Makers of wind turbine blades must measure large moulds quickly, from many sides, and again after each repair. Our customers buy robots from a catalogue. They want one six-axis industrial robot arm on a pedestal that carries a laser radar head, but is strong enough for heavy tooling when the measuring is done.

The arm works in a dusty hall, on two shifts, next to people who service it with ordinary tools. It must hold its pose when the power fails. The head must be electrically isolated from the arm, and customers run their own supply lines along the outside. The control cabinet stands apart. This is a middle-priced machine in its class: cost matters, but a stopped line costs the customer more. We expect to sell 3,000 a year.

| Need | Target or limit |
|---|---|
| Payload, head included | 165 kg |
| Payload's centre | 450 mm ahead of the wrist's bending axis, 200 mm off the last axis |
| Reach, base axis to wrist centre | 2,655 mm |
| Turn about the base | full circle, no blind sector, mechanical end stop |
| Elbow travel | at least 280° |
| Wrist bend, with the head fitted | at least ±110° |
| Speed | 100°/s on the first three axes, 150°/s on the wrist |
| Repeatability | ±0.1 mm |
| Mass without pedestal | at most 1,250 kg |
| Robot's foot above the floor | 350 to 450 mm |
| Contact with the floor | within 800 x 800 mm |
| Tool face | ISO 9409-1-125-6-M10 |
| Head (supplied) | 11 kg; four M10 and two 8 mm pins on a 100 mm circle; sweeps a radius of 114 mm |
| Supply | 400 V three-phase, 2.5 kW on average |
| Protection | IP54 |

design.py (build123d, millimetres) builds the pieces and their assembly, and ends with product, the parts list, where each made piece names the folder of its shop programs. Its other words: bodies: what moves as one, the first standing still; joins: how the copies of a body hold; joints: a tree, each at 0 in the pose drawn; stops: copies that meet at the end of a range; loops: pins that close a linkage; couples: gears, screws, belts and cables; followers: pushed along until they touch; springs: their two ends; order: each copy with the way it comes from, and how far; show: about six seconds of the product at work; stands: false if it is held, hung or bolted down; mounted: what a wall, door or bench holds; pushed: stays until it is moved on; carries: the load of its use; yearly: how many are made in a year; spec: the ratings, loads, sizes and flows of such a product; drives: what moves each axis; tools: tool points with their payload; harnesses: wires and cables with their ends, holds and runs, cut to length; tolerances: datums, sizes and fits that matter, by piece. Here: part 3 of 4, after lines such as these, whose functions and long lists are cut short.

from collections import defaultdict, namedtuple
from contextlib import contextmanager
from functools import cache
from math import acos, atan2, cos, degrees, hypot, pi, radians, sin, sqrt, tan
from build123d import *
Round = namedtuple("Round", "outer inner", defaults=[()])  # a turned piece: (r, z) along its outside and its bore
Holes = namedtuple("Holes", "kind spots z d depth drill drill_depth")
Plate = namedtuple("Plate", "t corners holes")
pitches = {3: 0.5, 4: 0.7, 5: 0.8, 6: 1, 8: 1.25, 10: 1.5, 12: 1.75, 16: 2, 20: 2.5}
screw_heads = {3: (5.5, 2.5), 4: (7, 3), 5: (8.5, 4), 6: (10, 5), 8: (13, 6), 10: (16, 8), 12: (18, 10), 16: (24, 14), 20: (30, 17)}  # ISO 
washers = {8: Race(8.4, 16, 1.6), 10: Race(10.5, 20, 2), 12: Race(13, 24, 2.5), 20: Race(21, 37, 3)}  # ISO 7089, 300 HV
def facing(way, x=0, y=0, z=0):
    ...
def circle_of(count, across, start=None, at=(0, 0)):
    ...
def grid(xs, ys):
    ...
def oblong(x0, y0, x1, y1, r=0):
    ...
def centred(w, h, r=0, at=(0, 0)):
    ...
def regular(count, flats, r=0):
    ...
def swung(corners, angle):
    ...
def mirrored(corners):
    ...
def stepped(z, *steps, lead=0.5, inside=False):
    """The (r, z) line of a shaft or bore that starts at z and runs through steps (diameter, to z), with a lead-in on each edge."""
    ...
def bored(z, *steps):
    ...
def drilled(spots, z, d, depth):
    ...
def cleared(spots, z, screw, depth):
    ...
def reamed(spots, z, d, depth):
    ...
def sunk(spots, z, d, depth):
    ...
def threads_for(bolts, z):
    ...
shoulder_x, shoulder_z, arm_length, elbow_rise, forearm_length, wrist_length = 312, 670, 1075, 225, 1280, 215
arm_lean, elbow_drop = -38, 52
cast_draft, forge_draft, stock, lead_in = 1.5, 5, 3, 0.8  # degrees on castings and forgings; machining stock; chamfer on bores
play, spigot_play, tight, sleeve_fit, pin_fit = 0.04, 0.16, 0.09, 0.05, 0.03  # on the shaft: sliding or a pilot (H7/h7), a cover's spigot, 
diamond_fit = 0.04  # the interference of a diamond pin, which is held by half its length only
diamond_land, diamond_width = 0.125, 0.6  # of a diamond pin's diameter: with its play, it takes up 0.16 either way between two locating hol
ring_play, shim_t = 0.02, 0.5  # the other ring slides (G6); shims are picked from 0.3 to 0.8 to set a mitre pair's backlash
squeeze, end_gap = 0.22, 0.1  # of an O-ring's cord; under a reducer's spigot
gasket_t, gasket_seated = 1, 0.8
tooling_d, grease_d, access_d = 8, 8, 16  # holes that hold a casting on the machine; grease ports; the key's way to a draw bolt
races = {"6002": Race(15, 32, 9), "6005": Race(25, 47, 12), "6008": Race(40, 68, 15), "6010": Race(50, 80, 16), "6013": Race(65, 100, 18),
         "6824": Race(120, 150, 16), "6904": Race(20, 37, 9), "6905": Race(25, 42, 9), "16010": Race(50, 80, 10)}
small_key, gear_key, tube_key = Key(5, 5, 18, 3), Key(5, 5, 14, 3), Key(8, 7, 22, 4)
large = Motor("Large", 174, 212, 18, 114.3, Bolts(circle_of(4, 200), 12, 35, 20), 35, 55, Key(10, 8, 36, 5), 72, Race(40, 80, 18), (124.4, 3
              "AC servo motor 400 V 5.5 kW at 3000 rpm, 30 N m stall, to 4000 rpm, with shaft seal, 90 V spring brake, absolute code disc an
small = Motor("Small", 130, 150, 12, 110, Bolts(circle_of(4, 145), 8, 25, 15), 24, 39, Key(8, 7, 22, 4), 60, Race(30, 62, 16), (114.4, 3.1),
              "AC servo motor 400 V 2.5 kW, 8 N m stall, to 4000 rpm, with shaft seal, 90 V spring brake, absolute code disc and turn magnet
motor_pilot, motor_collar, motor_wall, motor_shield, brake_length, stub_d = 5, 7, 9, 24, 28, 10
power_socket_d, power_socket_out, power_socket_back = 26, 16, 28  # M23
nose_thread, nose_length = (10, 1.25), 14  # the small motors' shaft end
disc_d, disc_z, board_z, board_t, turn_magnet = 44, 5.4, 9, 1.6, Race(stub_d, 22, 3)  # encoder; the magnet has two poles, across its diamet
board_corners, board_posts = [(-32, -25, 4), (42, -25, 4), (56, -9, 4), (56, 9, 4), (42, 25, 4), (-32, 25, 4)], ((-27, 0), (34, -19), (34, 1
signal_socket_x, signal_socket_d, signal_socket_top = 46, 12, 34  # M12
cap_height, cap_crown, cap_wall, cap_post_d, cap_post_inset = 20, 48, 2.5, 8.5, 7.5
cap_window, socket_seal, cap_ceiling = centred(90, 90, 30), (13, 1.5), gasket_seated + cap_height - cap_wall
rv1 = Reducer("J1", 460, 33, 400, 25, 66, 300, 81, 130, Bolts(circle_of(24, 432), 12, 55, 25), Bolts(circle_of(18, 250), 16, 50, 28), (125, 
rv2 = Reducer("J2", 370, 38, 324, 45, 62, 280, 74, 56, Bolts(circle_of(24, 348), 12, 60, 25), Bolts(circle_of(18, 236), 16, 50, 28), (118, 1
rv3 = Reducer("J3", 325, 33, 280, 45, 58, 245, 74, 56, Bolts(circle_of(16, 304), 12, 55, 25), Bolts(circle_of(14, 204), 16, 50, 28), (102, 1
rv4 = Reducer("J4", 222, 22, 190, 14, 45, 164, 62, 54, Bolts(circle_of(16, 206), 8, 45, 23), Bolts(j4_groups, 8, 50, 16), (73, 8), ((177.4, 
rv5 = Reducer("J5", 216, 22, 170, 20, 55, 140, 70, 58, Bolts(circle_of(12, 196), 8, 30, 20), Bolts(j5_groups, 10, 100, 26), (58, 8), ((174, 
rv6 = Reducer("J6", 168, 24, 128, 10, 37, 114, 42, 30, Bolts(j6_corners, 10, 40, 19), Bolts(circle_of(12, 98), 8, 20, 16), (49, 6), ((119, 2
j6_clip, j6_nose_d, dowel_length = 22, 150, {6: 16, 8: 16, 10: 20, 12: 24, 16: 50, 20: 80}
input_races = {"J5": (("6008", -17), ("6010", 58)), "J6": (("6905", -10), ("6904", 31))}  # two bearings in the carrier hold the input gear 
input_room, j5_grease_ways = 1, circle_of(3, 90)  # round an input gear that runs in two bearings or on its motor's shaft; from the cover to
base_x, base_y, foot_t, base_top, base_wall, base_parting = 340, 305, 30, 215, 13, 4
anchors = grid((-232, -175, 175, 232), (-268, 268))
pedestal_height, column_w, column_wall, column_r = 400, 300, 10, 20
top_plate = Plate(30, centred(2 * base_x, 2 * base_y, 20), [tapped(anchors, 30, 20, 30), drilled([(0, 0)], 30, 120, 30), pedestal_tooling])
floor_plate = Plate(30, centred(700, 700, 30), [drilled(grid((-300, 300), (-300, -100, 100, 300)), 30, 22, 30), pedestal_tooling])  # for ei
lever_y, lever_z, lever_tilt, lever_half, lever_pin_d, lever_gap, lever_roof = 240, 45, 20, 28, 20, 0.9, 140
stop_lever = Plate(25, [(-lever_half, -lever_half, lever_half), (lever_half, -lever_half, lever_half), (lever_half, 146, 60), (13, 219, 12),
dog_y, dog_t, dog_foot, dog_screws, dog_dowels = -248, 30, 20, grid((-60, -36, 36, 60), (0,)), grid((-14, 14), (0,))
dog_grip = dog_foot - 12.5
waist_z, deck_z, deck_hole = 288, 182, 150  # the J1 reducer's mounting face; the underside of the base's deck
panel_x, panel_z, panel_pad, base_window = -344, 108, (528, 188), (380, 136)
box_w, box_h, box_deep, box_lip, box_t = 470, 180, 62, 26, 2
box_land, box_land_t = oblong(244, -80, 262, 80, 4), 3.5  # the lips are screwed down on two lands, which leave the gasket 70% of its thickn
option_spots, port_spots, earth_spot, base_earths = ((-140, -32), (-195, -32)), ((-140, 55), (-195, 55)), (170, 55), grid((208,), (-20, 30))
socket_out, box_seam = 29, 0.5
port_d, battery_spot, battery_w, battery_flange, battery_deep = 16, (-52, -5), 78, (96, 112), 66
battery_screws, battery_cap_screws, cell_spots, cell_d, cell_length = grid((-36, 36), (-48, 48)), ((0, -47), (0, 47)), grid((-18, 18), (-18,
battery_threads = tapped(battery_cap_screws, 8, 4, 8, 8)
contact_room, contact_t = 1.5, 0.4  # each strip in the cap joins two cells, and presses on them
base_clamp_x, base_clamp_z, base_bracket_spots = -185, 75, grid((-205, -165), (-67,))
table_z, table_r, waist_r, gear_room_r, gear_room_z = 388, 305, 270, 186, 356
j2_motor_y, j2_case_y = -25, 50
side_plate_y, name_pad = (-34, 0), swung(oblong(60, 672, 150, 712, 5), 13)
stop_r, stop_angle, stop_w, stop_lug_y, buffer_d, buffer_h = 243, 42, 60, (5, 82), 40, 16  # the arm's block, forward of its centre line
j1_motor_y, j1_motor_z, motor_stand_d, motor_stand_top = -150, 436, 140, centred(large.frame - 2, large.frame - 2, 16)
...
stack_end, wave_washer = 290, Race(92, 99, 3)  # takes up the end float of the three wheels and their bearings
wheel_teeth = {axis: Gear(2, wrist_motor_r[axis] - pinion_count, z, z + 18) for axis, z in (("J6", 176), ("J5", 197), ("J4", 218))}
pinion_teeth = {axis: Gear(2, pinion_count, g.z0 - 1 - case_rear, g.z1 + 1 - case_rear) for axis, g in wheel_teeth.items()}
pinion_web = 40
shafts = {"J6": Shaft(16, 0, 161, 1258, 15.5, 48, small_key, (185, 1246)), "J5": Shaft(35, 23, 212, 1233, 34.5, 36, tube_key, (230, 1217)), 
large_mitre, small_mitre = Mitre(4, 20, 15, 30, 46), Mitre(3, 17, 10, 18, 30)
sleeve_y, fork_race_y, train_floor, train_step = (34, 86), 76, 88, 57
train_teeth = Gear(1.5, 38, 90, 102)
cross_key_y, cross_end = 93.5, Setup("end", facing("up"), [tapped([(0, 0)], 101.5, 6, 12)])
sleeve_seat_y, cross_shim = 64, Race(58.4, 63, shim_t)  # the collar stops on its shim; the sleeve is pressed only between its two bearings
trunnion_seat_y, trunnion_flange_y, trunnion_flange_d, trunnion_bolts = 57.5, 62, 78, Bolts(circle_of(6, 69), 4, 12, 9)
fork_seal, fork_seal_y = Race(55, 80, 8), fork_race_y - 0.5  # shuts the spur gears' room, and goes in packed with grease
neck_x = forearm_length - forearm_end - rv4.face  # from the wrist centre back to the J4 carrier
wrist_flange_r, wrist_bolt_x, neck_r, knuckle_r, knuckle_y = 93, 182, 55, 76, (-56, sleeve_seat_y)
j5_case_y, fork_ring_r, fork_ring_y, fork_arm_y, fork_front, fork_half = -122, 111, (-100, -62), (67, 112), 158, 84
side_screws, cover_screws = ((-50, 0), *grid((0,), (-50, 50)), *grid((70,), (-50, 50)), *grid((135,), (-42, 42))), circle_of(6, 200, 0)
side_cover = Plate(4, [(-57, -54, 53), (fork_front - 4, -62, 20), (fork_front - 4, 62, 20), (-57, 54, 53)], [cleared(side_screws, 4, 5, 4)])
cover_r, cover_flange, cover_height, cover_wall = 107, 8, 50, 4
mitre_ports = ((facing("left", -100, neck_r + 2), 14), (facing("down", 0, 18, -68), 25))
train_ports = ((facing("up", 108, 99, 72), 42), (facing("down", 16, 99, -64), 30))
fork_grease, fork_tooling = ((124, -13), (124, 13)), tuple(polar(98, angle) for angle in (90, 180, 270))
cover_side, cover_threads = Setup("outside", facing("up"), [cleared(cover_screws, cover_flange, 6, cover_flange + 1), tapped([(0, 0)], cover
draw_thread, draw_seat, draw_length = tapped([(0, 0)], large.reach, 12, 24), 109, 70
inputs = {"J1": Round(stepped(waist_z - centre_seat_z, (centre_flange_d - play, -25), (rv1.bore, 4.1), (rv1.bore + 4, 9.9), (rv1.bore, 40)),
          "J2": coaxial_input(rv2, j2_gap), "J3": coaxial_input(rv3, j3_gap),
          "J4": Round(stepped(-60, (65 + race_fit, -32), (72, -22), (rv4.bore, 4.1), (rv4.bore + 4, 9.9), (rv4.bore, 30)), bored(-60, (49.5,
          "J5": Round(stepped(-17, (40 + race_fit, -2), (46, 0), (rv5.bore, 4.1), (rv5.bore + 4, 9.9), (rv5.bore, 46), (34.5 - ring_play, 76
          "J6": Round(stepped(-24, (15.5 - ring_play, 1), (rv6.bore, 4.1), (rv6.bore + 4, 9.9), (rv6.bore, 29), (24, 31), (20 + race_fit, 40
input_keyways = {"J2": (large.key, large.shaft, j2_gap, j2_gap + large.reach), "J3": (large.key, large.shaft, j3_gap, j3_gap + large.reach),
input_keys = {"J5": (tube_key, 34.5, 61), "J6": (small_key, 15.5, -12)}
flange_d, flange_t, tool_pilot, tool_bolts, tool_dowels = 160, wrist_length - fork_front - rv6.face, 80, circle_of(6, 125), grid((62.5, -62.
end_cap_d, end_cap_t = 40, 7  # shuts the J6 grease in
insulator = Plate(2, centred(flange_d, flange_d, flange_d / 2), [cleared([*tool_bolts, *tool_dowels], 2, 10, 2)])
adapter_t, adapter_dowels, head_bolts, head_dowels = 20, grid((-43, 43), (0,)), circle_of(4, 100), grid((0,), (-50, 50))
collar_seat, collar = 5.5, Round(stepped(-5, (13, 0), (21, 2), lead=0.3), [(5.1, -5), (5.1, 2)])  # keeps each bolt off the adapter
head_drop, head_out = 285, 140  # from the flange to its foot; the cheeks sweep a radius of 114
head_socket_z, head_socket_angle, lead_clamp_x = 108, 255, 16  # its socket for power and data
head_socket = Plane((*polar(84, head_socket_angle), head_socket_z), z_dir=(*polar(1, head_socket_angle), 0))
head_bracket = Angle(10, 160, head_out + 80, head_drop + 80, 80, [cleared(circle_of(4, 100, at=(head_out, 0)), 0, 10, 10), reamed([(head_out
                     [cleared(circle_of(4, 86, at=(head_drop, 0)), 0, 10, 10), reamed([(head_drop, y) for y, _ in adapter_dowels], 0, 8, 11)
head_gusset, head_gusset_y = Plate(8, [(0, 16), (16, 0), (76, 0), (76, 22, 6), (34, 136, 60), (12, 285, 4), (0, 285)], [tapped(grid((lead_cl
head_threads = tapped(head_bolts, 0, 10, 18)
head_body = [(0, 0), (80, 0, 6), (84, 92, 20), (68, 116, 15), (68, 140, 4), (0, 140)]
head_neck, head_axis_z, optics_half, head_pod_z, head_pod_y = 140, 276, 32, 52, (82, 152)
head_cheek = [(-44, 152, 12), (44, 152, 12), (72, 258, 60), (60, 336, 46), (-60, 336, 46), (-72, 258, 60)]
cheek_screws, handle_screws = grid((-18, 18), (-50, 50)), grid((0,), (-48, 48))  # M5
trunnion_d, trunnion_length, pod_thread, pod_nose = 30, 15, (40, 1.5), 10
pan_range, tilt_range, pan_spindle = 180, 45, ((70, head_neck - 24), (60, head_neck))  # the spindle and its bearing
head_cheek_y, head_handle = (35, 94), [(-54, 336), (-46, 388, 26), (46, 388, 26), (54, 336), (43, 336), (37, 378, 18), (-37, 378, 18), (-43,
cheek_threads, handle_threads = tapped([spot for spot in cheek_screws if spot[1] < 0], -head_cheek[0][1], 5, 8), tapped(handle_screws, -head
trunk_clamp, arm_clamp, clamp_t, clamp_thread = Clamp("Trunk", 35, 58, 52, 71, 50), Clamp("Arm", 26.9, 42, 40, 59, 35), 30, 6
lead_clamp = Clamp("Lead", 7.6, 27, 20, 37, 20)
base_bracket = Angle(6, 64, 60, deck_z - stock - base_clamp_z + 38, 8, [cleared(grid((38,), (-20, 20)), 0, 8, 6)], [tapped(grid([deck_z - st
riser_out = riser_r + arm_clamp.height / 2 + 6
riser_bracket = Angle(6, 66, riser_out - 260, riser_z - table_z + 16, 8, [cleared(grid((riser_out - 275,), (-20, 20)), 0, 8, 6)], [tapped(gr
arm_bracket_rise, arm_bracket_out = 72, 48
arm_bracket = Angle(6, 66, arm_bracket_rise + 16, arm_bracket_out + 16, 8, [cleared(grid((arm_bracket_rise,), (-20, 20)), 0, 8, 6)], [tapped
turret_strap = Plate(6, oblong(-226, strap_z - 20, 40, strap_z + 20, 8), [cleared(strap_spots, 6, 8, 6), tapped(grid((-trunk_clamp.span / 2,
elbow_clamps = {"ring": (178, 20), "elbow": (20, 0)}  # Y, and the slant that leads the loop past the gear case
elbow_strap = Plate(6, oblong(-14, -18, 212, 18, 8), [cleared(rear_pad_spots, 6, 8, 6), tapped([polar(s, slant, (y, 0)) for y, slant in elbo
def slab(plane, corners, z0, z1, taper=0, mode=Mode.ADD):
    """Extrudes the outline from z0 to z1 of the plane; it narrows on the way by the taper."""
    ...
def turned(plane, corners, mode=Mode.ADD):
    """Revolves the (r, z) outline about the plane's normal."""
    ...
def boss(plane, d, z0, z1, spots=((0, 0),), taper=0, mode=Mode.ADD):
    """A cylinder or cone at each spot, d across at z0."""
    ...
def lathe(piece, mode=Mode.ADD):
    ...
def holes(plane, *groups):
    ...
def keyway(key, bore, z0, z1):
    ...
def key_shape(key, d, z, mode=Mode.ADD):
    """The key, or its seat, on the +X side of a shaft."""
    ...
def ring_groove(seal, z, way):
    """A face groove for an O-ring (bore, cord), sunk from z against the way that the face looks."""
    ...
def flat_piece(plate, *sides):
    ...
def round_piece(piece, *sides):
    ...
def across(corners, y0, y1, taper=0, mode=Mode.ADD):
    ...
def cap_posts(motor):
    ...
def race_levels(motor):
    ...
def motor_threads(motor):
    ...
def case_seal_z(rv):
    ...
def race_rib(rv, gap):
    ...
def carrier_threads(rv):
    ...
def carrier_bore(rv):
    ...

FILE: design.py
def make_reducer_carrier(rv):
    z0, (x, d), bore = 3 - rv.deep, rv.dowel, carrier_bore(rv)
    hole, free = bore[-1][0] if rv is rv6 else rv.bore, min(rv.seals[1][0], 2 * (x - rv.out.d))
    cranks = drilled(j5_grease_ways, rv.face, 6, rv.face - z0) if rv is rv5 else sunk(circle_of(3, (hole + free) / 2), rv.face, (free - hole) / 2 - 10, 5)
    with BuildPart() as part:
        lathe(Round(stepped(z0, (rv.carrier - play, rv.face)), bored(z0, *bore)))
        turned(Plane.XY, race_rib(rv, play), Mode.SUBTRACT)
        for seal in [rv.seals[1]] + [pipe_seal] * (rv is rv1):
            ring_groove(seal, rv.face, 1)
        holes(Plane.XY, cranks, reamed([(x, 0)], rv.face, d, dowel_length[d] / 2), *carrier_threads(rv))
        if rv is rv5:
            holes(facing("down"), cleared(rv.out.spots, -z0, rv.out.d, rv.face - z0), sunk(rv.out.spots, -z0, 17, 10))
    return part.part


def make_reducer_input(rv):
    with BuildPart() as part:
        lathe(inputs[rv.axis])
        if rv is rv1:
            holes(facing("down"), threads_for(centre_bolts, centre_seat_z - waist_z))
        elif rv.axis in input_keyways:
            keyway(*input_keyways[rv.axis])
        else:
            key_shape(*input_keys[rv.axis])
    return part.part


# ======== Bought: the laser radar head ========
def make_head_body():
    with BuildPart() as part:
        turned(Plane.XY, head_body)
        boss(facing("left", z=head_pod_z), 44, -head_pod_y[0] - 10, head_pod_y[0] + 10)
        boss(head_socket, 20, -20, 0)
        holes(facing("down"), head_threads, reamed(head_dowels, 0, 8, 9))
        lathe(Round(bored(head_neck - 34, *pan_spindle)), Mode.SUBTRACT)
        for way in ("left", "right"):
            holes(facing(way, z=head_pod_z), sunk([(0, 0)], head_pod_y[0] + 10, pod_thread[0], pod_nose + 2))
    return part.part


def make_head_turntable():
    with BuildPart() as part:
        slab(Plane.XY, centred(100, 130, 30), head_neck, head_cheek[0][1])
        slab(Plane.XY, centred(88, 2 * head_cheek_y[0], 6), head_neck, head_neck + 46)
        for d, top in pan_spindle:
            boss(Plane.XY, d - 2 * play, head_neck - 33, top - end_gap * (top < head_neck))
        holes(facing("down"), sunk(cheek_screws, -head_neck, 10, 6), cleared(cheek_screws, -head_neck, 5, 12))
    return part.part


def make_head_cheek():
    with BuildPart() as part:
        across(head_cheek, *head_cheek_y)
        fillet(part.faces().sort_by(Axis.Y)[-1].edges(), 9)
        slab(facing("front"), [(64, 146), (100, 146), (100, 300), (92, 260, 80)], -90, 90, mode=Mode.SUBTRACT)
        top = head_handle[0][1]
        across(oblong(-8, top - 26, 8, top - 6, 2), head_cheek_y[0], 56, mode=Mode.SUBTRACT)
        holes(facing("up"), cleared(handle_screws, top, 5, 6))
        holes(facing("down"), cheek_threads)
        holes(facing("right", z=head_axis_z), sunk([(0, 0)], -head_cheek_y[0], trunnion_d, trunnion_length + 1))
    return part.part


def make_head_optics():
    with BuildPart() as part:
        across(centred(148, 166, 56, (0, head_axis_z)), -optics_half, optics_half)
        fillet(part.faces().filter_by(Axis.Y).edges(), 6)
        boss(facing("left", z=head_axis_z), 70, end_gap - head_cheek_y[0], head_cheek_y[0] - end_gap)
        boss(facing("left", z=head_axis_z), trunnion_d - 2 * play, -head_cheek_y[0] - trunnion_length, head_cheek_y[0] + trunnion_length)
        turned(facing("front", z=head_axis_z), [(0, 66), (24, 66), (24, 82, 1), (20, 82), (20, 77), (0, 79)])
    return part.part


def make_head_handle():
    with BuildPart() as part:
        slab(facing("front"), head_handle, -14, 14)
        holes(facing("down"), handle_threads)
    return part.part


def make_head_pod():
    y0, y1 = head_pod_y[0] + 10, head_pod_y[1]
    with BuildPart() as part:
        turned(facing("left", z=head_pod_z), [(0, y0 - pod_nose), (pod_thread[0] / 2, y0 - pod_nose), (pod_thread[0] / 2, y0), (38, y0, 10), (38, y0 + 38, 16), (20, y0 + 48, 4), (18, y1, 6), (0, y1)])
    return part.part


# ======== Bought: standard parts ========
def make_screw(d, length):
    head, key = screw_heads[d]
    with BuildPart() as part:
        turned(Plane.XY, [(0, -length), (0.4 * d, -length), (d / 2, 0.1 * d - length), (d / 2, 0), (head / 2, 0), (head / 2, 0.9 * d), (head / 2 - 0.1 * d, d), (0, d)])
        slab(Plane.XY, regular(6, key), 0.45 * d, d, mode=Mode.SUBTRACT)
    return part.part


def make_shear_screw(d, length):
    """What stays once its hexagon has broken off: a cone that no spanner grips."""
    head = screw_heads[d][0]
    with BuildPart() as part:
        turned(Plane.XY, [(0, -length), (0.4 * d, -length), (d / 2, 0.1 * d - length), (d / 2, 0), (head / 2, 0), (0.35 * d, 0.6 * d), (0, 0.6 * d)])
    return part.part


def make_ring(bore, outside, t):
    with BuildPart() as part:
        turned(Plane.XY, oblong(bore / 2, 0, outside / 2, t))
    return part.part


def make_nut(d, flats, height):
    return flat_piece(Plate(height, regular(6, flats), [drilled([(0, 0)], height, d, height)]))


def make_pin(d, length, z=0):
    return round_piece(Round(stepped(z, (d, z + length), lead=0.1 * d)))


def make_diamond_pin(d):
    """Its lower half is pressed in; the upper half is relieved to two lands, which stand on Y."""
    length, land = dowel_length[d], diamond_land * d / 2
    with BuildPart() as part:
        lathe(Round(stepped(0, (d + diamond_fit, length / 2), (d - play, length), lead=0.1 * d)))
        for angle in (0, 180):
            slab(Plane.XY, swung([(land, -d / 2), (d, -d / 2), (d, d / 2), (land, d / 2), (diamond_width * d / 2, 0)], angle), length / 2, length, mode=Mode.SUBTRACT)
    return part.part


def make_key(key):
    with BuildPart() as part:
        key_shape(key, 0, 0)
    return part.part


def make_o_ring(bore, cord):
    with BuildPart() as part:
        Torus((bore + cord) / 2, cord / 2)
    return part.part


def race_split(race):
    return race.bore + 0.32 * (race.outside - race.bore)


def raceway(race, r):
    return [(r, 0.25 * race.width), (r - 0.15 * race.width, 0.35 * race.width), (r - 0.15 * race.width, 0.65 * race.width), (r, 0.75 * race.width)]


def make_inner_ring(race):
    r = race_split(race) / 2
    return round_piece(Round([(r, 0), *raceway(race, r), (r, race.width)], bored(0, (race.bore, race.width))))


def make_outer_ring(race):
    r, land, w = race_split(race) / 2 + play, race.outside / 2 - 0.12 * (race.outside - race.bore), race.width
    return round_piece(Round(stepped(0, (race.outside, w)), [(land, 0), (land, 0.3), (r, 0.3), *raceway(race, r), (r, w - 0.3), (land, w - 0.3), (land, w)]))


def ball_circle(race):
    return (race.bore + race.outside) / 2


def ball_size(race):
    return 0.3 * (race.outside - race.bore)


def make_grooved_ring(race, side):
    """The inner (-1) or outer (1) ring of an open bearing."""
    edge, land = (race.outside if side > 0 else race.bore) / 2, (ball_circle(race) + side * 0.6 * ball_size(race)) / 2
    with BuildPart() as part:
        turned(Plane.XY, [(land, 0), (edge, 0, 0.5), (edge, race.width, 0.5), (land, race.width)])
        with Locations((0, 0, race.width / 2)):
            Torus(ball_circle(race) / 2, ball_size(race) / 2 + play, mode=Mode.SUBTRACT)
    return part.part


def make_ball_cage(race):
    r, ball, z = ball_circle(race) / 2, ball_size(race), race.width / 2
    with BuildPart() as part:
        turned(Plane.XY, centred(0.4 * ball, 0.2 * ball, at=(r, z)))
        with Locations((0, 0, z)), PolarLocations(r, 9, 20):
            Sphere(ball / 2)
    return part.part


def make_lip_seal(seal):
    r0, r1, w = seal.bore / 2, seal.outside / 2, seal.width
    with BuildPart() as part:
        turned(Plane.XY, [(r1, 0), (r1, w), (r0 + 1, w), (r0 + 1, 4), (r0 - 0.3, 2), (r0 + 2, 1), (r0 + 2.5, w - 2), (r1 - 1.5, w - 2), (r1 - 1.5, 0)])
    return part.part


def make_buffer():
    return round_piece(Round(stepped(-12, (8, 0), (buffer_d, buffer_h), lead=1)))


def make_grease_nipple():
    with BuildPart() as part:
        turned(Plane.XY, [(0, -6), (grease_d / 2, -6), (grease_d / 2, 5), (2.2, 8), (3.25, 11, 2), (2, 14), (0, 14)])
        slab(Plane.XY, regular(6, 11), 0, 4)
    return part.part


def make_sealing_bolt(d):
    with BuildPart() as part:
        lathe(Round(stepped(-d, (d, 0), (d + 5, 4))))
        slab(Plane.XY, regular(6, d / 2), 0, 4, mode=Mode.SUBTRACT)
    return part.part


def make_end_cap():
    with BuildPart() as part:
        lathe(Round(stepped(0, (end_cap_d + 0.3, end_cap_t))))
        boss(Plane.XY, end_cap_d - 4, 0, end_cap_t - 2, mode=Mode.SUBTRACT)
    return part.part


def make_port_plug():
    with BuildPart() as part:
        boss(Plane.XY, port_d, -10, 0)
        slab(Plane.XY, regular(6, 24, 2), 0, 7)
        boss(Plane.XY, 18, 7, 14)
    return part.part


def make_clamp(clamp):
    with BuildPart() as part:
        slab(Plane.XY, centred(clamp_t, clamp.length, 3), 0, clamp.height)
        boss(facing("front", z=clamp.height / 2), clamp.bore, -clamp_t, clamp_t, mode=Mode.SUBTRACT)
        spots = grid((0,), (-clamp.span / 2, clamp.span / 2))
        holes(Plane.XY, cleared(spots, clamp.height, 6, clamp.height), sunk(spots, clamp.height, 11, clamp.height - clamp.screw + clamp_thread))
    return part.part


def make_base_socket(socket):
    w, h = socket.cut
    with BuildPart() as part:
        slab(Plane.XY, centred(*socket.flange, 5), 0, 4)
        slab(Plane.XY, centred(w - 1, h - 1, 5), -8, 0)
        slab(Plane.XY, centred(43, h + 11, 5), 4, socket_out)
        boss(facing("front", z=16), 8, -28, 28, grid((19 - h / 2, h / 2 - 19), (0,)))
        slab(Plane.XY, centred(w, h, 2), socket_out - 12, socket_out, mode=Mode.SUBTRACT)
        boss(Plane.XY, 2.5, socket_out - 12, socket_out - 4, grid((-9, -3, 3, 9), [(k - 4.5) * h / 13 for k in range(10)]))
        holes(Plane.XY, cleared(socket.screws, 4, 4, 4))
    return part.part


def make_battery_case():
    with BuildPart() as part:
        slab(Plane.XY, centred(*battery_flange, 6), 0, 8)
        slab(Plane.XY, centred(battery_w, battery_w, 6), 8 - battery_deep, 0)
        holes(Plane.XY, sunk(cell_spots, 8, cell_d + 1.3, cell_length), cleared(battery_screws, 8, 4, 8), sunk(battery_screws, 8, 8, 4.5), battery_threads)
    return part.part


def make_battery_cap():
    with BuildPart() as part:
        slab(Plane.XY, centred(*battery_flange, 6), 0, 10)
        fillet(part.edges().group_by(Axis.Z)[-1], 3)
        slab(Plane.XY, centred(battery_w - 4, battery_w - 4, 6), 0, contact_room, mode=Mode.SUBTRACT)
        holes(Plane.XY, cleared(battery_cap_screws, 10, 4, 10))
    return part.part


def make_battery_contact():
    half = [(6, contact_room), (14, 0.2), (22, 0.2)]
    line = [(-x, z) for x, z in half[::-1]] + half
    with BuildPart() as part:
        across([*line, *((x, z - contact_t) for x, z in line[::-1])], -4, 4)
    return part.part


def make_cell():
    return round_piece(Round(stepped(0, (cell_d, cell_length - 1.5), (9, cell_length))))


BASE = TURRET = Pos(0, 0, pedestal_height) * Rot(0, 0, -90)
ARM = TURRET * Pos(shoulder_x, 0, shoulder_z) * Rot(0, arm_lean, 0)
ELBOW = ARM * Pos(0, 0, arm_length) * Rot(0, elbow_drop, 0)
WRIST = ELBOW * Pos(forearm_length, 0, elbow_rise)
FLIP = Rot(180, 0, 0)


def on(link, way, x=0, y=0, z=0):
    return link * facing(way, x, y, z).location


def up(z):
    return Pos(0, 0, z)


def turn(angle):
    return Rot(0, 0, angle)


def point(place, *local):
    return [round(v, 3) for v in (place * Pos(*local or (0, 0, 0))).position]


def direction(place, local=(0, 0, 1)):
    return [round(v, 6) for v in ((place * Pos(*local)).position - place.position).normalized()]


ROLL = on(ELBOW, "front", z=elbow_rise)
CAN = TURRET * Pos(pivot_x, balancer_y, pivot_z) * Rot(0, 90 - degrees(atan2(crank_z, crank_x)), 0)
BOX = on(BASE, "front", panel_x - box_land_t - box_deep, 0, panel_z)
TOOL = on(WRIST, "front", wrist_length)
SHELF = WRIST * Pos(wrist_length + insulator.t + adapter_t, 0, -head_drop)
HEAD = SHELF * Pos(head_out, 0, head_bracket.t)
REDUCERS = {"J1": on(TURRET, "down", z=waist_z), "J2": on(TURRET, "left", shoulder_x, j2_case_y, shoulder_z), "J3": on(ELBOW, "left", y=elbow_case_y),
            "J4": ROLL * up(forearm_end), "J5": on(WRIST, "left", y=j5_case_y), "J6": on(WRIST, "front", fork_front)}
MOTORS = {"J1": on(TURRET, "down", 0, j1_motor_y, j1_motor_z) * turn(180), "J2": on(TURRET, "left", shoulder_x, j2_motor_y, shoulder_z) * turn(180), "J3": on(ELBOW, "left", y=j3_motor_y) * turn(180),
          **{axis: ROLL * Pos(*spot, case_rear) * turn(wrist_motor_turns[axis]) for axis, spot in wrist_motor_spots.items()}}

# ======== Pieces ========
YELLOW, BLACK, GREY, RED = "#d6dc32 paint", "#1b1b1d paint", "#38383b paint", "#d0102e plastic"
IRON, ALLOY, STEEL, GEAR_STEEL, C45, CRMO = "ductile iron", "aluminium A356", "mild steel S235", "case-hardening steel 16MnCr5", "steel C45", "alloy steel 42CrMo4"
pieces = {name: {"folder": name.lower().replace(" ", "_"), "material": material, "finish": finish} for material, finish, names in (
    (STEEL, GREY, ["Floor plate", "Column", "Top plate", "Connector box"]),
    (IRON, GREY, ["Base"]),
    (IRON, YELLOW, ["Turret", "Lower arm", "Elbow housing", "Wrist fork", "Balancer can", "Balancer cover", "Balancer bracket"]),
    (ALLOY, YELLOW, ["Forearm", "Wrist housing", "Wrist cover"]),  # forearm and housing are T6
    (STEEL, YELLOW, ["Hub cover", "Balancer lid", "Riser bracket", "Arm bracket", "Turret strap", "Elbow strap"]),
    (STEEL, "zinc steel", ["Blanking plate", "Base bracket"]),
    ("aluminium 5052-H32", YELLOW, ["Side cover"]),
    ("aluminium 5052-H32", "aluminium", ["Rating plate"]),
    (STEEL, BLACK, ["Head bracket", "Head gusset"]),
    ("structural steel S355", YELLOW, ["Stop dog"]),
    ("structural steel S355", GREY, ["Stop lever"]),
    (GEAR_STEEL, "steel", ["Centre gear", "J1 pinion", "J4 pinion", "J5 pinion", "J6 pinion", "J4 wheel", "J5 wheel", "J6 wheel", "J5 mitre gear", "J6 mitre gear", "Cross shaft", "Train gear", "Idler gear"]),
    (CRMO, "steel", ["J4 shaft", "J5 shaft", "J6 shaft", "Idler pin", "Pinion plate", "Balancer rod"]),  # the rod is induction-hardened and chromed bar
    (CRMO, "blackened steel", ["Pivot pin", "Crank pin", "Rod eye"]),
    (C45, "blackened steel", ["Cable pipe", "Spring disc", "Tool flange", "Tool adapter", "Trunnion sleeve"]),
    (C45, "steel", ["Cross sleeve", "Neck sleeve", "Cross spacer"]),
    ("spring steel", "steel", ["Cross shim", "Neck shim", "Trunnion shim"]),
    ("spring steel", "blackened steel", list(springs)),
    ("phosphor bronze", "bronze", ["Guide bush", "Pivot bush", "Eye bush", "Steady bush"]),
    ("PA6", "black plastic", ["Pipe liner"]),
    ("foam", "black rubber", ["Box gasket"]),
    ("phenolic laminate", "brown plastic", ["Insulating disc"]),
    ("rubber NBR", "black rubber", ["Side gasket", "Large cap gasket", "Small cap gasket", "Blanking gasket"]),
    ("PC-ABS V0", RED, ["Large encoder cap", "Small encoder cap"]),
    ("FR4", "green plastic", ["Encoder board"])) for name in names}
places, bodies, joins, holds, open_steps = defaultdict(list), defaultdict(list, base=[]), [], {}, [[]]


def female(plane, *groups):
    return [{"male": False, "d": h.d, "pitch": pitches[h.d], "from": point(plane.location, x, y, h.z), "to": point(plane.location, x, y, h.z - h.depth)} for h in groups if isinstance(h, Holes) for x, y in h.spots]


def male(d, pitch, z0, z1):
    return [{"male": True, "d": d, "pitch": pitch, "from": [0, 0, z0], "to": [0, 0, z1]}]


for name, sides in (("Balancer rod", rod_ends), ("Balancer can", can_ends)):
    pieces[name]["threads"] = [thread for side in sides for thread in female(side.plane, *side.cuts)]


def bought(name, what, finish=None, material=None, grams=None, threads=None):
    facts = {"bought": what, "finish": finish, "material": material, "grams": grams, "threads": threads}
    pieces[name] = {key: value for key, value in facts.items() if value}
    return name


# ======== How it goes together: each call below places copies and adds a step to the order ========
# Socket screws are class 12.9, tightened to 12 (M6), 27 (M8), 56 (M10), 95 (M12), 260 (M16) and 450 N m (M20); on aluminium their washers bear 160 MPa.
# All screws, studs and nuts go in with threadlocker, but for the earth screws and those in plastics.
def copy(name, place, body, pressed=None):
    places[name].append(place)
    label = f"{name}-{len(places[name])}"
    bodies[body].append(label)
    if pressed:
        joins.append([label, pressed, "press"])
    return label


def step(labels, place, travel):
    """They come in along the z of that place: from +z, or with a negative travel from -z."""
    open_steps[-1].append({"put": labels, "from": direction(place, (0, 0, travel)), "travel": abs(travel)} if open_steps[-1] else {"put": labels})
    return labels


def then(place, *move):
    """The last step's way out goes on by that move."""
    last = open_steps[-1][-1]
    travel = last.pop("travel")
    last["path"] = [[travel * v for v in last.pop("from")], [hypot(*move) * v for v in direction(place, move)]]


def fit(name, place, body, travel=60, pressed=None, along=None):
    return step([copy(name, place, body, pressed)], along or place, travel)[0]


def fit_all(name, place, spots, body, travel=30, pressed=None):
    return step([copy(name, place * Pos(x, y), body, pressed) for x, y in spots], place, travel)


@contextmanager
def group(name, place, travel):
    open_steps.append([])
    yield
    steps = open_steps.pop()
    open_steps[-1].append({"group": name, "steps": steps})
    step([f"@{name}"], place, travel)


def screws(place, spots, d, length, body, travel=0):
    return fit_all(bought(f"Screw M{d}x{length}", f"ISO4762 M{d}x{length}", "blackened steel"), place, spots, body, travel or length + 2)


def shear_screws(place, spots, d, length, body):
    """Tightened until the hexagon breaks off."""
    name = bought(f"Shear screw M{d}x{length}", f"shear-head screw M{d}x{length}, class 8.8", "blackened steel", "steel", threads=male(d, pitches[d], 0, -length))
    fit_all(name, place, spots, body, length + 2)


def bolt_up(place, bolts, body):
    screws(place, bolts.spots, bolts.d, bolts.length, body)


def washer(d):
    return bought(f"Washer M{d}", f"ISO7089 M{d}")


def earth_screw(end, place, body, out):
    """On a spot masked bare, with one lug under it."""
    (screw,) = screws(place, [(0, 0)], 6, 12, body)
    ends[end] = {"on": screw, "by": "ring M6", "at": point(place), "out": direction(place, out), "row": direction(place)}


def dowels(place, spots, d, body, into):
    length = dowel_length[d]
    fit_all(bought(f"Dowel {d}x{length}", f"ISO2338 {d}x{length}"), place * up(-length / 2), spots, body, length + 5, into)


def diamond_pin(place, spot, d, body, into):
    """Clocks a piece that a pilot or a round dowel locates: its lands stand across the line through the middle of that place."""
    length = dowel_length[d]
    name = bought(f"Diamond pin {d}x{length}", f"diamond locating pin {d}x{length}, hardened and ground", "steel", "steel")
    fit(name, place * Pos(*spot, -length / 2) * turn(degrees(atan2(spot[1], spot[0]))), body, length + 5, into)


def pin_pair(place, spots, d, body, into):
    dowels(place, spots[:1], d, body, into)
    diamond_pin(place * Pos(*spots[0]), [b - a for a, b in zip(*spots)], d, body, into)


def o_ring(seal, face, body):
    """Into its groove in the face whose z looks outward."""
    return fit(bought("O-ring {}x{}".format(*seal), "ORING {}x{}".format(*seal), "black rubber", "rubber NBR"), face * up(seal[1] * (squeeze - 0.5)), body, 60)


def bearing(size, place, inner_body, outer_body, travel=60, shaft=None, seat=None):
    race = races[size]
    what, grams = "deep-groove ball bearing {}-2RS C3 {}x{}x{}".format(size, *race), round(0.0042 * race.width * (race.outside**2 - race.bore**2))
    return step([copy(bought(f"Bearing {size} inner", what, "steel", "steel", grams // 3), place, inner_body, shaft),
                 copy(bought(f"Bearing {size} outer", what, "steel", "steel", 2 * grams // 3), place, outer_body, seat)], place, travel)


def open_bearing(name, what, grams, place, inner_body, cage_body, outer_body):
    return [copy(bought(f"{name} {part}", what, "steel", "steel", round(share * grams)), place, body) for part, share, body in (("inner", 0.3, inner_body), ("balls", 0.2, cage_body), ("outer", 0.5, outer_body))]


def fit_key(key, place, d, z, body, shaft):
    size = "{}x{}x{}".format(*key)
    fit(bought(f"Key {size}", f"parallel key DIN 6885 A {size}", "steel", "steel"), place * Pos(d / 2, 0, z), body, 10, shaft, on(place, "front"))


def end_washer(place, body, d=20):
    fit(bought(f"Washer 6x{d}", f"large washer 6.4x{d}x1.5", "steel", "steel"), place, body, 20)
    screws(place * up(1.5), [(0, 0)], 6, 12, body)


def sealing_bolt(place, d, body):
    fit(bought(f"Sealing bolt M{d}", f"sealing bolt M{d}x{d} with thread sealant", "zinc steel", "steel", threads=male(d, pitches[d], 0, -d)), place, body, d + 4)


def nipples(place, spots, body):
    """A nipple in the inlet, and a sealing bolt in the drain if there is one."""
    fit_all(bought("Grease nipple", "grease nipple DIN 71412 A M8", "zinc steel", "steel", threads=male(grease_d, pitches[grease_d], 0, -6)), place, spots[:1], body, 10)
    for spot in spots[1:]:
        sealing_bolt(place * Pos(*spot), grease_d, body)


def cable_clamp(hold, clamp, place, body):
    """The cable runs along the x of that place."""
    label = fit(bought(f"{clamp.size} clamp", f"cable clamp DIN 3015 with rubber insert, {clamp.bore} mm", "black plastic", "PP"), place, body, 100)
    screws(place * up(clamp.screw - clamp_thread), grid((0,), (-clamp.span / 2, clamp.span / 2)), 6, clamp.screw, body)
    holds[hold] = {"by": label, "at": point(place, 0, 0, clamp.height / 2), "along": direction(place, (1, 0, 0))}


drive_parts, ends = {}, {}
cages = {"J5 rotor": ["J5 rotor with J4"], "J6 rotor": ["J6 rotor with J4", "J6 rotor with J5"], "J6 shaft": ["J6 shaft with J5"]}


def build_motor(axis, motor, body):
    place, rotor_body, name = MOTORS[axis], f"{axis} rotor", f"{motor.size} motor"
    rear, spun = place * up(-motor.length) * FLIP, rotor_place(axis)
    shaft_threads = female(Plane.XY, draw_thread) if motor is large else male(*nose_thread, motor.reach, motor.reach + nose_length)
    frame, rotor, *_ = step([
        copy(bought(f"{name} frame", motor.rating, BLACK, "aluminium", 0.25 * motor.grams, female(facing("down", z=-motor.length), *motor_threads(motor))), place, body),
        copy(bought(f"{name} rotor", motor.rating, "steel", "steel", 0.24 * motor.grams, shaft_threads), spun, rotor_body),
        copy(bought(f"{name} stator", motor.rating, "copper", "copper", 0.37 * motor.grams), place, body),
        copy(bought(f"{name} brake", motor.rating, "zinc steel", "steel", 0.1 * motor.grams), place, body),
        *(part for z, cage in zip(race_levels(motor), [*cages.get(rotor_body, []), body, body]) for part in open_bearing(f"{name} bearing", motor.rating, 0.02 * motor.grams, place * up(z), rotor_body, cage, body)),
        copy(bought(f"{name} shaft seal", motor.rating, "black rubber", "rubber NBR"), place * up(motor_pilot) * FLIP, body),
        copy(bought(f"{name} code disc", motor.rating, "chrome", "glass", 4), rear * up(disc_z), rotor_body),
        copy(bought(f"{name} turn magnet", motor.rating, "black plastic", "ferrite", 4), rear * up(disc_z - turn_magnet.width), rotor_body)], place, -100)
    board = copy("Encoder board", rear * up(board_z), body)
    step([board], rear, 40)
    socket = fit(bought("Encoder socket", "M12 8-pole contact insert for boards", "black plastic", "PA6", 3), rear * Pos(signal_socket_x, 0, board_z + board_t), body, 30)
    joins.append([socket, board, "solder"])
    screws(rear * up(board_z + board_t), board_posts, 3, 8, body)
    fit(f"{motor.size} cap gasket", rear, body)
    with group(f"{axis} cap", rear, 60):
        mouth = rear * Pos(signal_socket_x, 0, cap_ceiling)
        shell = fit(bought("Socket shell", "M12 panel shell for a floating insert", "nickel", "brass", 9, male(signal_socket_d, 1, 0, signal_socket_top - cap_ceiling)), mouth, body)
        o_ring(socket_seal, mouth, body)
        fit(f"{motor.size} encoder cap", rear * up(gasket_seated), body)
        fit(bought("Socket nut", "brass lock nut M12x1", "nickel", "brass", threads=[{**male(signal_socket_d, 1, 0, 3)[0], "male": False}]), mouth * up(cap_wall), body, 40)
    screws(rear * up(gasket_seated + cap_height), cap_posts(motor), 4, 30, body)
    o_ring(motor.seal, place, body)
    drive_parts[axis] = [frame, rotor]
    ends[f"{axis} power"] = {"on": frame, "by": "M23 6", "at": point(place, motor.frame / 2 + power_socket_out, 0, power_socket_back - motor.length), "out": direction(place, (1, 0, 0)), "keyed": "axis label and length"}
    ends[f"{axis} encoder"] = {"on": shell, "by": "M12 8", "at": point(rear, signal_socket_x, 0, signal_socket_top), "out": direction(rear), "keyed": "axis label and length"}
    return rotor


shaft_turns = {"J4": 0, "J5": 180, "J6": 0}  # where their keys point


def rotor_place(axis):
    """The pinions are turned into mesh with their wheels."""
    if axis not in shaft_turns:
        return MOTORS[axis] * turn(180 / j1_pinion_teeth.teeth * (axis == "J1"))
    angle, wheel, pinion = wrist_motor_angles[axis], wheel_teeth[axis].teeth, pinion_teeth[axis].teeth
    return ROLL * Pos(*wrist_motor_spots[axis], case_rear) * turn(angle + 180 + (180 + (angle - shaft_turns[axis]) * wheel) / pinion)


def build_reducer(rv, case_body, out_body, in_body, out_turn=0, in_turn=0):
    place, name = REDUCERS[rv.axis], f"{rv.axis} reducer"
    what = f"cycloidal reducer with input gear, {rv.rating}, ratio {rv.ratio}"
    case_threads = female(facing("down"), cover_threads) if rv is rv5 else None
    in_threads = female(facing("down"), threads_for(centre_bolts, centre_seat_z - waist_z)) if rv is rv1 else None
    _, carrier, gear = step([copy(bought(f"{name} case", what, YELLOW if rv is rv3 else BLACK, "steel", 0.42 * rv.grams, case_threads), place, case_body),
                             copy(bought(f"{name} carrier", what, "blackened steel", "steel", 0.56 * rv.grams, female(Plane.XY, *carrier_threads(rv))), place * turn(out_turn), out_body),
                             copy(bought(f"{name} input", what, "steel", "steel", None, in_threads), place * turn(in_turn), in_body)], place, 100)
    o_ring(rv.seals[0], place * up(case_seal_z(rv)) * FLIP, case_body)
    o_ring(rv.seals[1], place * up(rv.face), out_body)
    diamond_pin(place * turn(out_turn) * up(rv.face), (rv.dowel[0], 0), rv.dowel[1], out_body, carrier)
    return gear


def mount_large_motor(axis, body):
    land = MOTORS[axis] * up(-large.flange) * FLIP
    fit_all(washer(12), land, large.bolts.spots, body)
    bolt_up(land * up(washers[12].width), large.bolts, body)


def draw_bolt(axis):
    screws(MOTORS[axis] * up(draw_seat), [(0, 0)], 12, draw_length, f"{axis} rotor")


def build_coaxial_joint(rv, body, out_body, out_turn):
    """J2 and J3: reducer from the left, motor from the right, a draw bolt between their shafts."""
    axis = rv.axis
    with group(f"{axis} reducer", REDUCERS[axis], 200):
        build_reducer(rv, body, out_body, f"{axis} rotor", out_turn, 180)
    bolt_up(REDUCERS[axis] * up(rv.thick), rv.case, body)
    with group(f"{axis} motor", MOTORS[axis], -280):
        build_motor(axis, large, body)
    mount_large_motor(axis, body)
    draw_bolt(axis)


def build_pedestal():
    floor = fit("Floor plate", BASE * up(-pedestal_height), "base")
    column = fit("Column", BASE * up(floor_plate.t - pedestal_height), "base")
    top = fit("Top plate", BASE * up(-top_plate.t), "base")
    joins.extend([[column, floor, "weld"], [top, column, "weld"]])  # MAG fillets all round

def build_waist():
    place = REDUCERS["J1"]
    with group("waist", BASE, 100):
        turret = fit("Turret", TURRET, "turret")
        fit(bought("Lip seal", "rotary shaft seal DIN 3760 100x120x10", "black rubber", "rubber NBR"), TURRET * up(lip_seal_z), "turret", -120, turret)
        with group("J1 reducer", place, 150):
            build_reducer(rv1, "turret", "base", "centre gear")
            with group("centre gear", TURRET, 60):
                bearing("6824", TURRET * up(gear_room_z), "centre gear", "turret", 40, fit("Centre gear", TURRET, "centre gear"))
            bolt_up(TURRET * up(centre_teeth.z1 - 9), centre_bolts, "centre gear")
        bolt_up(place * up(rv1.thick), rv1.case, "turret")
        o_ring(pipe_seal, place * up(rv1.face), "base")
        fit("Cable pipe", BASE * up(waist_z - rv1.face), "base", -220)
        screws(place * up(rv1.face + pipe_flange_t), pipe_screws, 6, 16, "base")
        fit("Pipe liner", BASE * up(waist_z - rv1.face - pipe_flange_t), "base", -230)
        screws(place * up(rv1.face + pipe_flange_t + liner_t), liner_screws, 4, 12, "base")
        underside = on(TURRET, "down", 0, dog_y, waist_z)
        dowels(underside, dog_dowels, 12, "turret", turret)
        fit("Stop dog", on(TURRET, "right", 0, dog_y + dog_t / 2, waist_z), "turret", along=underside)
        screws(underside * up(dog_grip), dog_screws, 12, 25, "turret")
        with group("base", BASE, -130):
            base = fit("Base", BASE, "base")
            lever = on(BASE, "right", 0, lever_y + stop_lever.t, lever_z) * turn(lever_tilt)
            fit("Stop lever", lever, "stop lever", 200, along=on(lever, "left"))
            dowels(on(BASE, "left", 0, base_y - 3 - dowel_length[lever_pin_d] / 2, lever_z), [(0, 0)], lever_pin_d, "base", base)
            pad = on(BASE, "rear", panel_x, 0, panel_z)
            joins.append([fit("Box gasket", pad, "base"), base, "glue"])  # self-adhesive
            for end, spot in zip(("base earth", "base bond"), base_earths):
                earth_screw(end, pad * Pos(*spot), "base", (-1, 0, 0))
        bolt_up(on(BASE, "down", z=deck_z), rv1.out, "base")
        hanger = on(BASE, "down", base_clamp_x, -trunk_clamp.height / 2, deck_z - stock) * turn(90)
        with group("base bracket", hanger, 200):
            fit("Base bracket", hanger, "base")
            cable_clamp("base", trunk_clamp, on(BASE, "left", base_clamp_x, -trunk_clamp.height / 2, base_clamp_z), "base")
        screws(hanger * up(base_bracket.t), base_bracket.foot_holes[0].spots, 8, 20, "base")
    for side in (1, -1):
        spots = [spot for spot in anchors if spot[1] * side > 0]
        fit_all(washer(20), BASE * up(foot_t), spots, "base")
        then(BASE, 0, 200 * side, 0)
        screws(BASE * up(foot_t + washers[20].width), spots, 20, 60, "base")
        then(BASE, 0, 200 * side, 0)
    strap = on(TURRET, "right", y=side_plate_y[0])
    fit("Turret strap", strap, "turret", 20)
    screws(strap * up(turret_strap.t), strap_spots, 8, 20, "turret")
    cable_clamp("turret", trunk_clamp, on(TURRET, "left", 0, side_plate_y[0], strap_z) * turn(-90), "turret")
    with group("J1 motor", MOTORS["J1"], -200):
        build_motor("J1", large, "turret")
        with group("J1 pinion", MOTORS["J1"], 80):
            pinion = fit("J1 pinion", rotor_place("J1"), "J1 rotor")
            bearing("6010", MOTORS["J1"] * up(j1_motor_z - j1_race_z - 16), "J1 rotor", "turret", -90, pinion)
        fit("Pinion plate", MOTORS["J1"], "J1 rotor")
        draw_bolt("J1")
    mount_large_motor("J1", "turret")
    nipples(TURRET * up(table_z), j1_grease, "turret")


def build_shoulder():
    build_coaxial_joint(rv2, "turret", "lower arm", arm_lean)
    nipples(on(TURRET, "right", shoulder_x, j2_motor_y + 4, shoulder_z), j2_grease, "turret")
    for plane in buffer_planes:
        fit(bought("Stop buffer", "urethane buffer 40x16 with M8 stud", "black rubber", "rubber", threads=male(8, pitches[8], 0, -12)), TURRET * plane.location, "turret", 15)
    fit("Lower arm", ARM, "lower arm", 150, along=on(ARM, "left"))
    bolt_up(on(ARM, "left", y=shoulder_face + hub_floor), rv2.out, "lower arm")
    nipples(on(ARM, "left", y=shoulder_face + hub_floor - 2), arm_grease, "lower arm")
    sealing_bolt(on(ARM, "left", y=shoulder_face + hub_floor - 2), access_d, "lower arm")
    cable_clamp("hub", arm_clamp, on(ARM, "left", 0, hub_clamp_y, hub_clamp_z) * turn(-90), "lower arm")
    earth_screw("arm bond", on(ARM, "left", y=shoulder_face + hub_floor - 2) * Pos(*arm_earth), "lower arm", (0, -1, 0))
    for name, angle, place, hold, body in (("Riser bracket", riser_bracket, TURRET * turn(riser_angle) * Pos(riser_out, 0, table_z) * turn(180), "riser", "turret"),
                                           ("Arm bracket", arm_bracket, ARM * arm_pad.location * Pos(arm_bracket_rise, 0) * turn(180), "window", "lower arm")):
        height = angle.leg_holes[0].spots[0][0]
        with group(hold + " bracket", on(place, "rear") if hold == "riser" else place, 250):
            fit(name, place, body)
            cable_clamp(hold, arm_clamp, place * (Pos(angle.t, 0, height) * Rot(0, 90, 180) if hold == "riser" else Pos(0, 0, height) * Rot(0, -90, 0)), body)
        screws(place * up(angle.t), angle.foot_holes[0].spots, 8, 20, body)


def flanged_pin(name, place, body):
    with group(f"{name} {len(places[name]) + 1}", place, 160):
        fit(name, place, body)
        nipples(place * up(pin_head_t), [(0, 0)], body)
        if name == "Crank pin":
            sealing_bolt(place * up(crank_tip_y - crank_face_y) * FLIP, grease_d, body)
    screws(place * up(pin_head_t - 8), pin_screws, 8, 20, body)


def build_balancer():
    eye = CAN * Plane((0, -eye_t / 2, eye_z), x_dir=(0, 0, 1), z_dir=(0, 1, 0)).location
    with group("balancer", CAN, -700):
        can = fit("Balancer can", CAN, "can")
        for way in ("left", "right"):
            fit("Pivot bush", on(CAN, way) * up(can_half - 27.5), "can", pressed=can)
        with group("spring pack", CAN, 500):  # closed in a guarded press
            cover = fit("Balancer cover", CAN, "can")
            for z, travel in zip(guide_z, (-80, 60)):
                fit("Guide bush", CAN * up(z), "can", travel, cover)
            fit(bought("Rod wiper", "rod wiper 45x55x7", "black rubber", "rubber NBR"), CAN * up(nose_z) * FLIP, "can", -30, cover)
            nipples(CAN * guide_port.location, [(0, 0)], "can")
            for name, coil in springs.items():
                fit(name, CAN * up(rod_z + disc_seat + coil.step), "can", -450)
            with group("rod", CAN, 600):  # friction-welded to its eye, so that nobody can unscrew them
                rod = fit("Balancer rod", CAN * up(rod_z), "rod")
                rod_eye = fit("Rod eye", eye, "rod", along=CAN)
                joins.append([rod_eye, rod, "weld"])
                fit("Eye bush", eye * up(-2), "rod", pressed=rod_eye)
            fit("Spring disc", CAN * up(rod_z), "rod", -80)
            # The screw is tightened to 130 kN while the eye is held, so the springs' swing of 13 kN moves its stress by about 10 MPa
            screws(CAN * up(rod_z - 20) * FLIP, [(0, 0)], 20, 50, "rod")
        shear_screws(CAN * up(can_front + 20), can_bolts.spots, can_bolts.d, can_bolts.length, "can")
        fit("Balancer lid", on(CAN, "down", z=can_rear), "can")
        shear_screws(on(CAN, "down", z=can_rear - can_lid.t), lid_screws, 6, 12, "can")
    flanged_pin("Pivot pin", on(TURRET, "right", pivot_x, pivot_faces[0] - pivot_grip, pivot_z), "turret")
    side = on(TURRET, "left", pivot_x, pivot_faces[1], pivot_z)
    pin_pair(side, bracket_pins, 16, "turret", "Turret-1")
    fit("Balancer bracket", side, "turret")
    screws(side * up(bracket_grip), bracket_holes, 16, 45, "turret")
    flanged_pin("Pivot pin", side * up(pivot_grip), "turret")
    flanged_pin("Crank pin", on(ARM, "left", -crank_r, crank_face_y), "lower arm")


def build_elbow():
    hub = on(ARM, "left", z=arm_length)
    with group("elbow", hub, -150):
        housing = fit("Elbow housing", ELBOW, "forearm")
        joins.append([fit("Rating plate", on(ELBOW, "front", case_front - 2), "forearm", 20), housing, "glue"])
        build_coaxial_joint(rv3, "forearm", "lower arm", -elbow_drop)
    bolt_up(hub * up(elbow_face + hub_floor), rv3.out, "lower arm")
    nipples(hub * up(elbow_face + hub_floor - 2), arm_grease, "lower arm")
    sealing_bolt(hub * up(elbow_face + hub_floor - 2), access_d, "lower arm")
    fit("Hub cover", hub * up(elbow_hub_y), "lower arm")
    screws(hub * up(elbow_hub_y + hub_cover.t), hub_screws, 6, 12, "lower arm")
    nipples(on(ELBOW, "right", y=j3_motor_y), j3_grease, "forearm")
    nipples(on(ELBOW, "right", y=-case_half), case_grease, "forearm")
    strap = on(ELBOW, "rear", rear_pad_x)
    fit("Elbow strap", strap, "forearm")
    screws(strap * up(elbow_strap.t), rear_pad_spots, 8, 20, "forearm")
    for hold, (y, slant) in elbow_clamps.items():
        cable_clamp(hold, arm_clamp, strap * Pos(y, 0, elbow_strap.t) * turn(90 + slant), "forearm")


def front_key(axis):
    shaft = shafts[axis]
    fit_key(shaft.key, ROLL * turn(shaft_turns[axis]), shaft.ends, shaft.keys[1], f"{axis} shaft", f"{axis} shaft-1")


def build_forearm():
    o_ring(forearm_seal, ROLL * up(case_front), "forearm")
    # Each wheel comes with its bearings pressed on, and slides over the outer ring of the one before
    carried = {"J6": (("6005", gear_race_x, -30), ("6005", wheel_teeth["J5"].z0, 30)), "J5": (("6010", wheel_teeth["J4"].z0, 50),), "J4": (("6013", stack_end - races["6013"].width, 40),)}
    for axis, rings in carried.items():
        shaft, body, place = shafts[axis], f"{axis} shaft", ROLL * turn(shaft_turns[axis])
        with group(body, ROLL, 1150):
            tube = fit(body, place, body)
            fit_key(shaft.key, place, shaft.ends, shaft.keys[0], body, tube)
            if axis == "J5":
                fit("Steady bush", place, body, 30, tube)
            with group(f"{axis} wheel", place, -100):
                wheel = fit(f"{axis} wheel", place, body, pressed=tube)
                for size, x, travel in rings:
                    bearing(size, ROLL * up(x), body, {"J6": "J5 shaft", "J5": "J4 shaft"}.get(axis, "forearm") if travel > 0 else "forearm", travel, wheel)
    front_key("J4")
    fit(bought("Wave washer", "wave washer for a 100 mm bearing, 5 high, 300 N at 3", "blackened steel", "spring steel", 6), ROLL * up(stack_end), "forearm", 1050)
    diamond_pin(ROLL * up(case_front), forearm_dowel, 10, "forearm", "Elbow housing-1")
    fit("Forearm", ROLL, "forearm", 1050)
    fit_all(washer(10), ROLL * up(forearm_flange_x), forearm_bolts.spots, "forearm")
    bolt_up(ROLL * up(forearm_flange_x + washers[10].width), forearm_bolts, "forearm")
    with group("J4 reducer", ROLL, 350):
        bearing("6013", ROLL * up(front_race_x), "J4 shaft", "forearm", -50, build_reducer(rv4, "forearm", "wrist", "J4 shaft"))
    fit_all(bought("Washer 8x15", "small washer ISO 7092 8.4x15x1.6", "blackened steel", "steel"), REDUCERS["J4"] * up(rv4.thick), rv4.case.spots, "forearm")
    bolt_up(REDUCERS["J4"] * up(rv4.thick + washers[8].width), rv4.case, "forearm")
    nipples(on(ROLL, "left", 0, rv4.flange / 2, j4_grease_x), [(0, 0)], "forearm")
    sealing_bolt(on(ROLL, "right", 0, -rv4.flange / 2, j4_grease_x), grease_d, "forearm")
    front_key("J5")
    front_key("J6")


def build_wrist_motors():
    """They follow the wrist: until then the wheels are turned through the motor seats, so that the shafts' keys find their ways."""
    for axis in ("J6", "J5", "J4"):
        body, place = f"{axis} rotor", rotor_place(axis)
        with group(f"{axis} motor", place, -350):
            build_motor(axis, small, "forearm")
            if axis == "J4":
                with group("J4 pinion", place, 80):
                    bearing("6008", place * up(motor_collar), body, "forearm", -40, fit("J4 pinion", place, body))
            else:
                fit(f"{axis} pinion", place, body, 80)
            fit(bought("Washer 10x30", "large washer ISO 7093 10.5x30x2.5", "steel", "steel"), place * up(pinion_web), body, 80)
            fit(bought("Nut M10", "ISO4032 M10x1.25"), place * up(pinion_web + 2.5), body, 80)
        screws(ROLL * up(case_rear - small.flange) * FLIP, mirrored(wrist_motor_bolts[axis]), small.bolts.d, small.bolts.length, "forearm")


def grease_ports(ports, body):
    (inlet, _), (drain, _) = ports
    nipples(WRIST * inlet.location, [(0, 0)], body)
    sealing_bolt(WRIST * drain.location, grease_d, body)


def build_cross_shaft(kind, seat_y, place, body, housing, housing_body):
    """A mitre shaft in its two bearings and sleeve, pressed in from the left down to its shim."""
    fit(f"{kind} shim", place * up(seat_y), housing_body)
    with group(body, place, 120):
        shaft = fit("Cross shaft", place, body)
        bearing("6904", place * up(sleeve_y[0]), body, housing_body, 80, shaft)
        fit("Cross spacer", place, body, 80)
        sleeve = fit(f"{kind} sleeve", place, housing_body, 80, housing)
        bearing("6904", place * up(sleeve_y[1] - 9), body, housing_body, 40, shaft)
        fit_key(gear_key, place, 16, cross_key_y, body, shaft)
    return sleeve


def build_driven_mitre(rv, place, case_body, out_body, in_turn):
    """A wrist reducer with the mitre gear on its input, and a bearing at each end."""
    body, reducer = f"{rv.axis} input", REDUCERS[rv.axis]
    way = 1 if rv is rv5 else -1
    (far, far_z), (near, near_z) = input_races[rv.axis][::way]
    shaft = build_reducer(rv, case_body, out_body, body, 0, in_turn)
    with group(f"{rv.axis} driven mitre", reducer, 60 * way):
        gear = fit(f"{rv.axis} mitre gear", place, body)
        bearing(near, reducer * up(near_z), body, out_body, -40 * way, gear)
    joins.append([gear, shaft, "glue"])  # keyed, with retaining compound
    bearing(far, reducer * up(far_z), body, out_body, -40 * way, shaft)


def build_wrist():
    left, rear, front = on(WRIST, "left"), on(WRIST, "rear"), REDUCERS["J6"]
    idler, second = left * Pos(train_step, 0), left * Pos(2 * train_step, 0)
    with group("wrist", ROLL, 300):
        fork = fit("Wrist fork", WRIST, "fork")
        housing = fit("Wrist housing", WRIST, "wrist", 250, along=rear)
        fit("Neck shim", rear * up(neck_x - 6 - shim_t), "wrist")
        with group("neck sleeve", rear, 250):  # both outer rings are set in retaining compound
            gear = fit("J5 mitre gear", rear * turn(shaft_turns["J5"]), "J5 shaft")
            _, outer = bearing("6010", rear * up(48), "J5 shaft", "wrist", 40, gear)
            with group("J6 driving mitre", rear, -40):
                pinion = fit("J6 mitre gear", rear, "J6 shaft")
                inner, _, ring = step(open_bearing("Open bearing 6905", "deep-groove ball bearing 6905 C3 25x42x9", 42, rear * up(34), "J6 shaft", *cages["J6 shaft"], "J5 shaft"), rear, 30)
            sleeve = fit("Neck sleeve", rear, "wrist", pressed=housing)
            joins.extend([[inner, pinion, "press"], [ring, gear, "glue"], [outer, sleeve, "glue"]])
        with group("J5 reducer", left, -150):
            build_driven_mitre(rv5, on(WRIST, "right") * turn(180 / large_mitre.teeth), "fork", "wrist", -180 / large_mitre.teeth)
        cover = on(WRIST, "right", y=j5_case_y)
        bolt_up(cover * up(-9), rv5.case, "fork")
        bolt_up(cover * up(rv5.deep - 13), rv5.out, "wrist")
        fit("Wrist cover", cover, "fork")
        screws(cover * up(cover_flange), cover_screws, 6, 20, "fork")
        nipples(cover * up(cover_height), [(0, 0)], "fork")
        trunnion = build_cross_shaft("Trunnion", trunnion_seat_y, left, "first cross shaft", housing, "wrist")
        bolt_up(left * up(trunnion_flange_y), trunnion_bolts, "wrist")
        fit(bought("Fork lip seal", "rotary shaft seal DIN 3760 {}x{}x{}".format(*fork_seal), "black rubber", "rubber NBR"), left * up(fork_seal_y) * FLIP, "fork", -60, fork)
        bearing("16010", left * up(fork_race_y), "wrist", "fork", 60, trunnion)
        build_cross_shaft("Cross", sleeve_seat_y, second, "second cross shaft", fork, "fork")
        fit("Idler pin", idler, "fork", pressed=fork)
        with group("idler", left, 40):
            bearing("6002", idler * up(train_teeth.z0), "fork", "idler", -30, seat=fit("Idler gear", idler * turn(180 / train_teeth.teeth), "idler"))
        end_washer(idler * up(train_teeth.z0 + races["6002"].width), "fork", 18)
        for place, body in ((left, "first cross shaft"), (second, "second cross shaft")):
            fit("Train gear", place, body, 40)
            end_washer(place * up(train_teeth.z1), body)
        fit("Side gasket", left * up(fork_arm_y[1]), "fork")
        fit("Side cover", left * up(fork_arm_y[1] + gasket_seated), "fork")
        screws(left * up(fork_arm_y[1] + gasket_seated + side_cover.t), side_screws, 5, 12, "fork")
        nipples(on(WRIST, "right", y=-90), fork_grease, "fork")
        grease_ports(mitre_ports, "wrist")
        grease_ports(train_ports, "fork")
        with group("J6 reducer", front, 80):
            build_driven_mitre(rv6, on(WRIST, "front", 2 * train_step) * turn(180), "fork", "flange", 180)
        bolt_up(front * up(rv6.thick), rv6.case, "fork")
        flange = fit("Tool flange", front * up(rv6.face), "flange")
        fit(bought("End cap", "rubber-cased sealing cap 40x7", "black rubber", "rubber NBR"), front * up(rv6.face), "flange", pressed=flange)
        bolt_up(TOOL * up(-9), rv6.out, "flange")
    for side in (1, -1):
        land, spots = on(WRIST, "front", -wrist_bolt_x), [spot for spot in rv4.out.spots if spot[1] * side > 0]
        fit_all(washer(8), land, spots, "wrist", 10)
        then(WRIST, 0, 0, 90 * side)
        screws(land * up(washers[8].width), spots, rv4.out.d, rv4.out.length, "wrist")
        then(WRIST, 0, 0, 90 * side)


def build_head():
    fit_all(bought("Insulating pin", "laminate dowel 10x20", "brown plastic", "phenolic laminate"), TOOL * up(-10), tool_dowels, "flange", 25, "Tool flange-1")
    fit("Insulating disc", TOOL, "flange")
    fit("Tool adapter", TOOL * up(insulator.t), "flange")
    land = TOOL * up(insulator.t + collar_seat)
    fit_all(bought("Insulating collar", "laminate shoulder washer for a 10 mm bolt", "brown plastic", "phenolic laminate"), land, tool_bolts, "flange")
    fit_all(washer(10), land * up(2), tool_bolts, "flange")
    screws(land * up(4), tool_bolts, 10, 25, "flange")
    pin_pair(TOOL * up(insulator.t + adapter_t), adapter_dowels, 8, "flange", "Tool adapter-1")
    with group("head bracket", TOOL, 60):
        bracket = fit("Head bracket", SHELF, "flange")
        for y in (-head_gusset_y, head_gusset_y + head_gusset.t):
            joins.append([fit("Head gusset", on(SHELF, "right", head_bracket.t, y, head_bracket.t), "flange", along=TOOL), bracket, "weld"])
        cable_clamp("gusset", lead_clamp, on(SHELF, "right", head_bracket.t + lead_clamp_x, -head_gusset_y - head_gusset.t, head_bracket.t + head_socket_z), "flange")
    screws(TOOL * up(insulator.t + adapter_t + head_bracket.t), circle_of(4, 86), 10, 25, "flange")
    pin_pair(HEAD, head_dowels, 8, "flange", bracket)
    what = "laser radar head with pan and tilt motors and two cameras"
    parts = [("body", BLACK, 4600, [0], "flange"), ("turntable", "aluminium", 900, [0], "head yoke"), ("cheek", "#d0102e paint", 1400, [0, 180], "head yoke"), ("optics", BLACK, 2000, [0], "head optics"),
             ("handle", "aluminium", 100, [0], "head yoke"), ("pod", "#d0102e paint", 300, [0, 180], "flange")]
    seat = head_pod_y[0] + 10
    nose, other = ({"d": pod_thread[0], "pitch": pod_thread[1], "from": [0, side * seat, head_pod_z], "to": [0, side * (seat - pod_nose), head_pod_z]} for side in (1, -1))
    threads = {"body": [*female(facing("down"), head_threads), *({**thread, "male": False} for thread in (nose, other))], "pod": [{**nose, "male": True}],
               "cheek": female(facing("down"), cheek_threads), "handle": female(facing("down"), handle_threads)}
    shells = [copy(bought(f"Head {name}", what, finish, "aluminium", grams, threads.get(name)), HEAD * turn(angle), body) for name, finish, grams, angles, body in parts for angle in angles]
    screw = bought("Head screw", what, "blackened steel", "steel", threads=male(5, pitches[5], 0, -12))
    step(shells + [copy(screw, HEAD * Pos(x, y, z) * FLIP, "head yoke") for spots, z in ((cheek_screws, head_neck + 6), (handle_screws, head_handle[0][1] - 6)) for x, y in spots], HEAD, 60)
    screws(HEAD * up(-head_bracket.t) * FLIP, head_bolts, 10, 25, "flange")
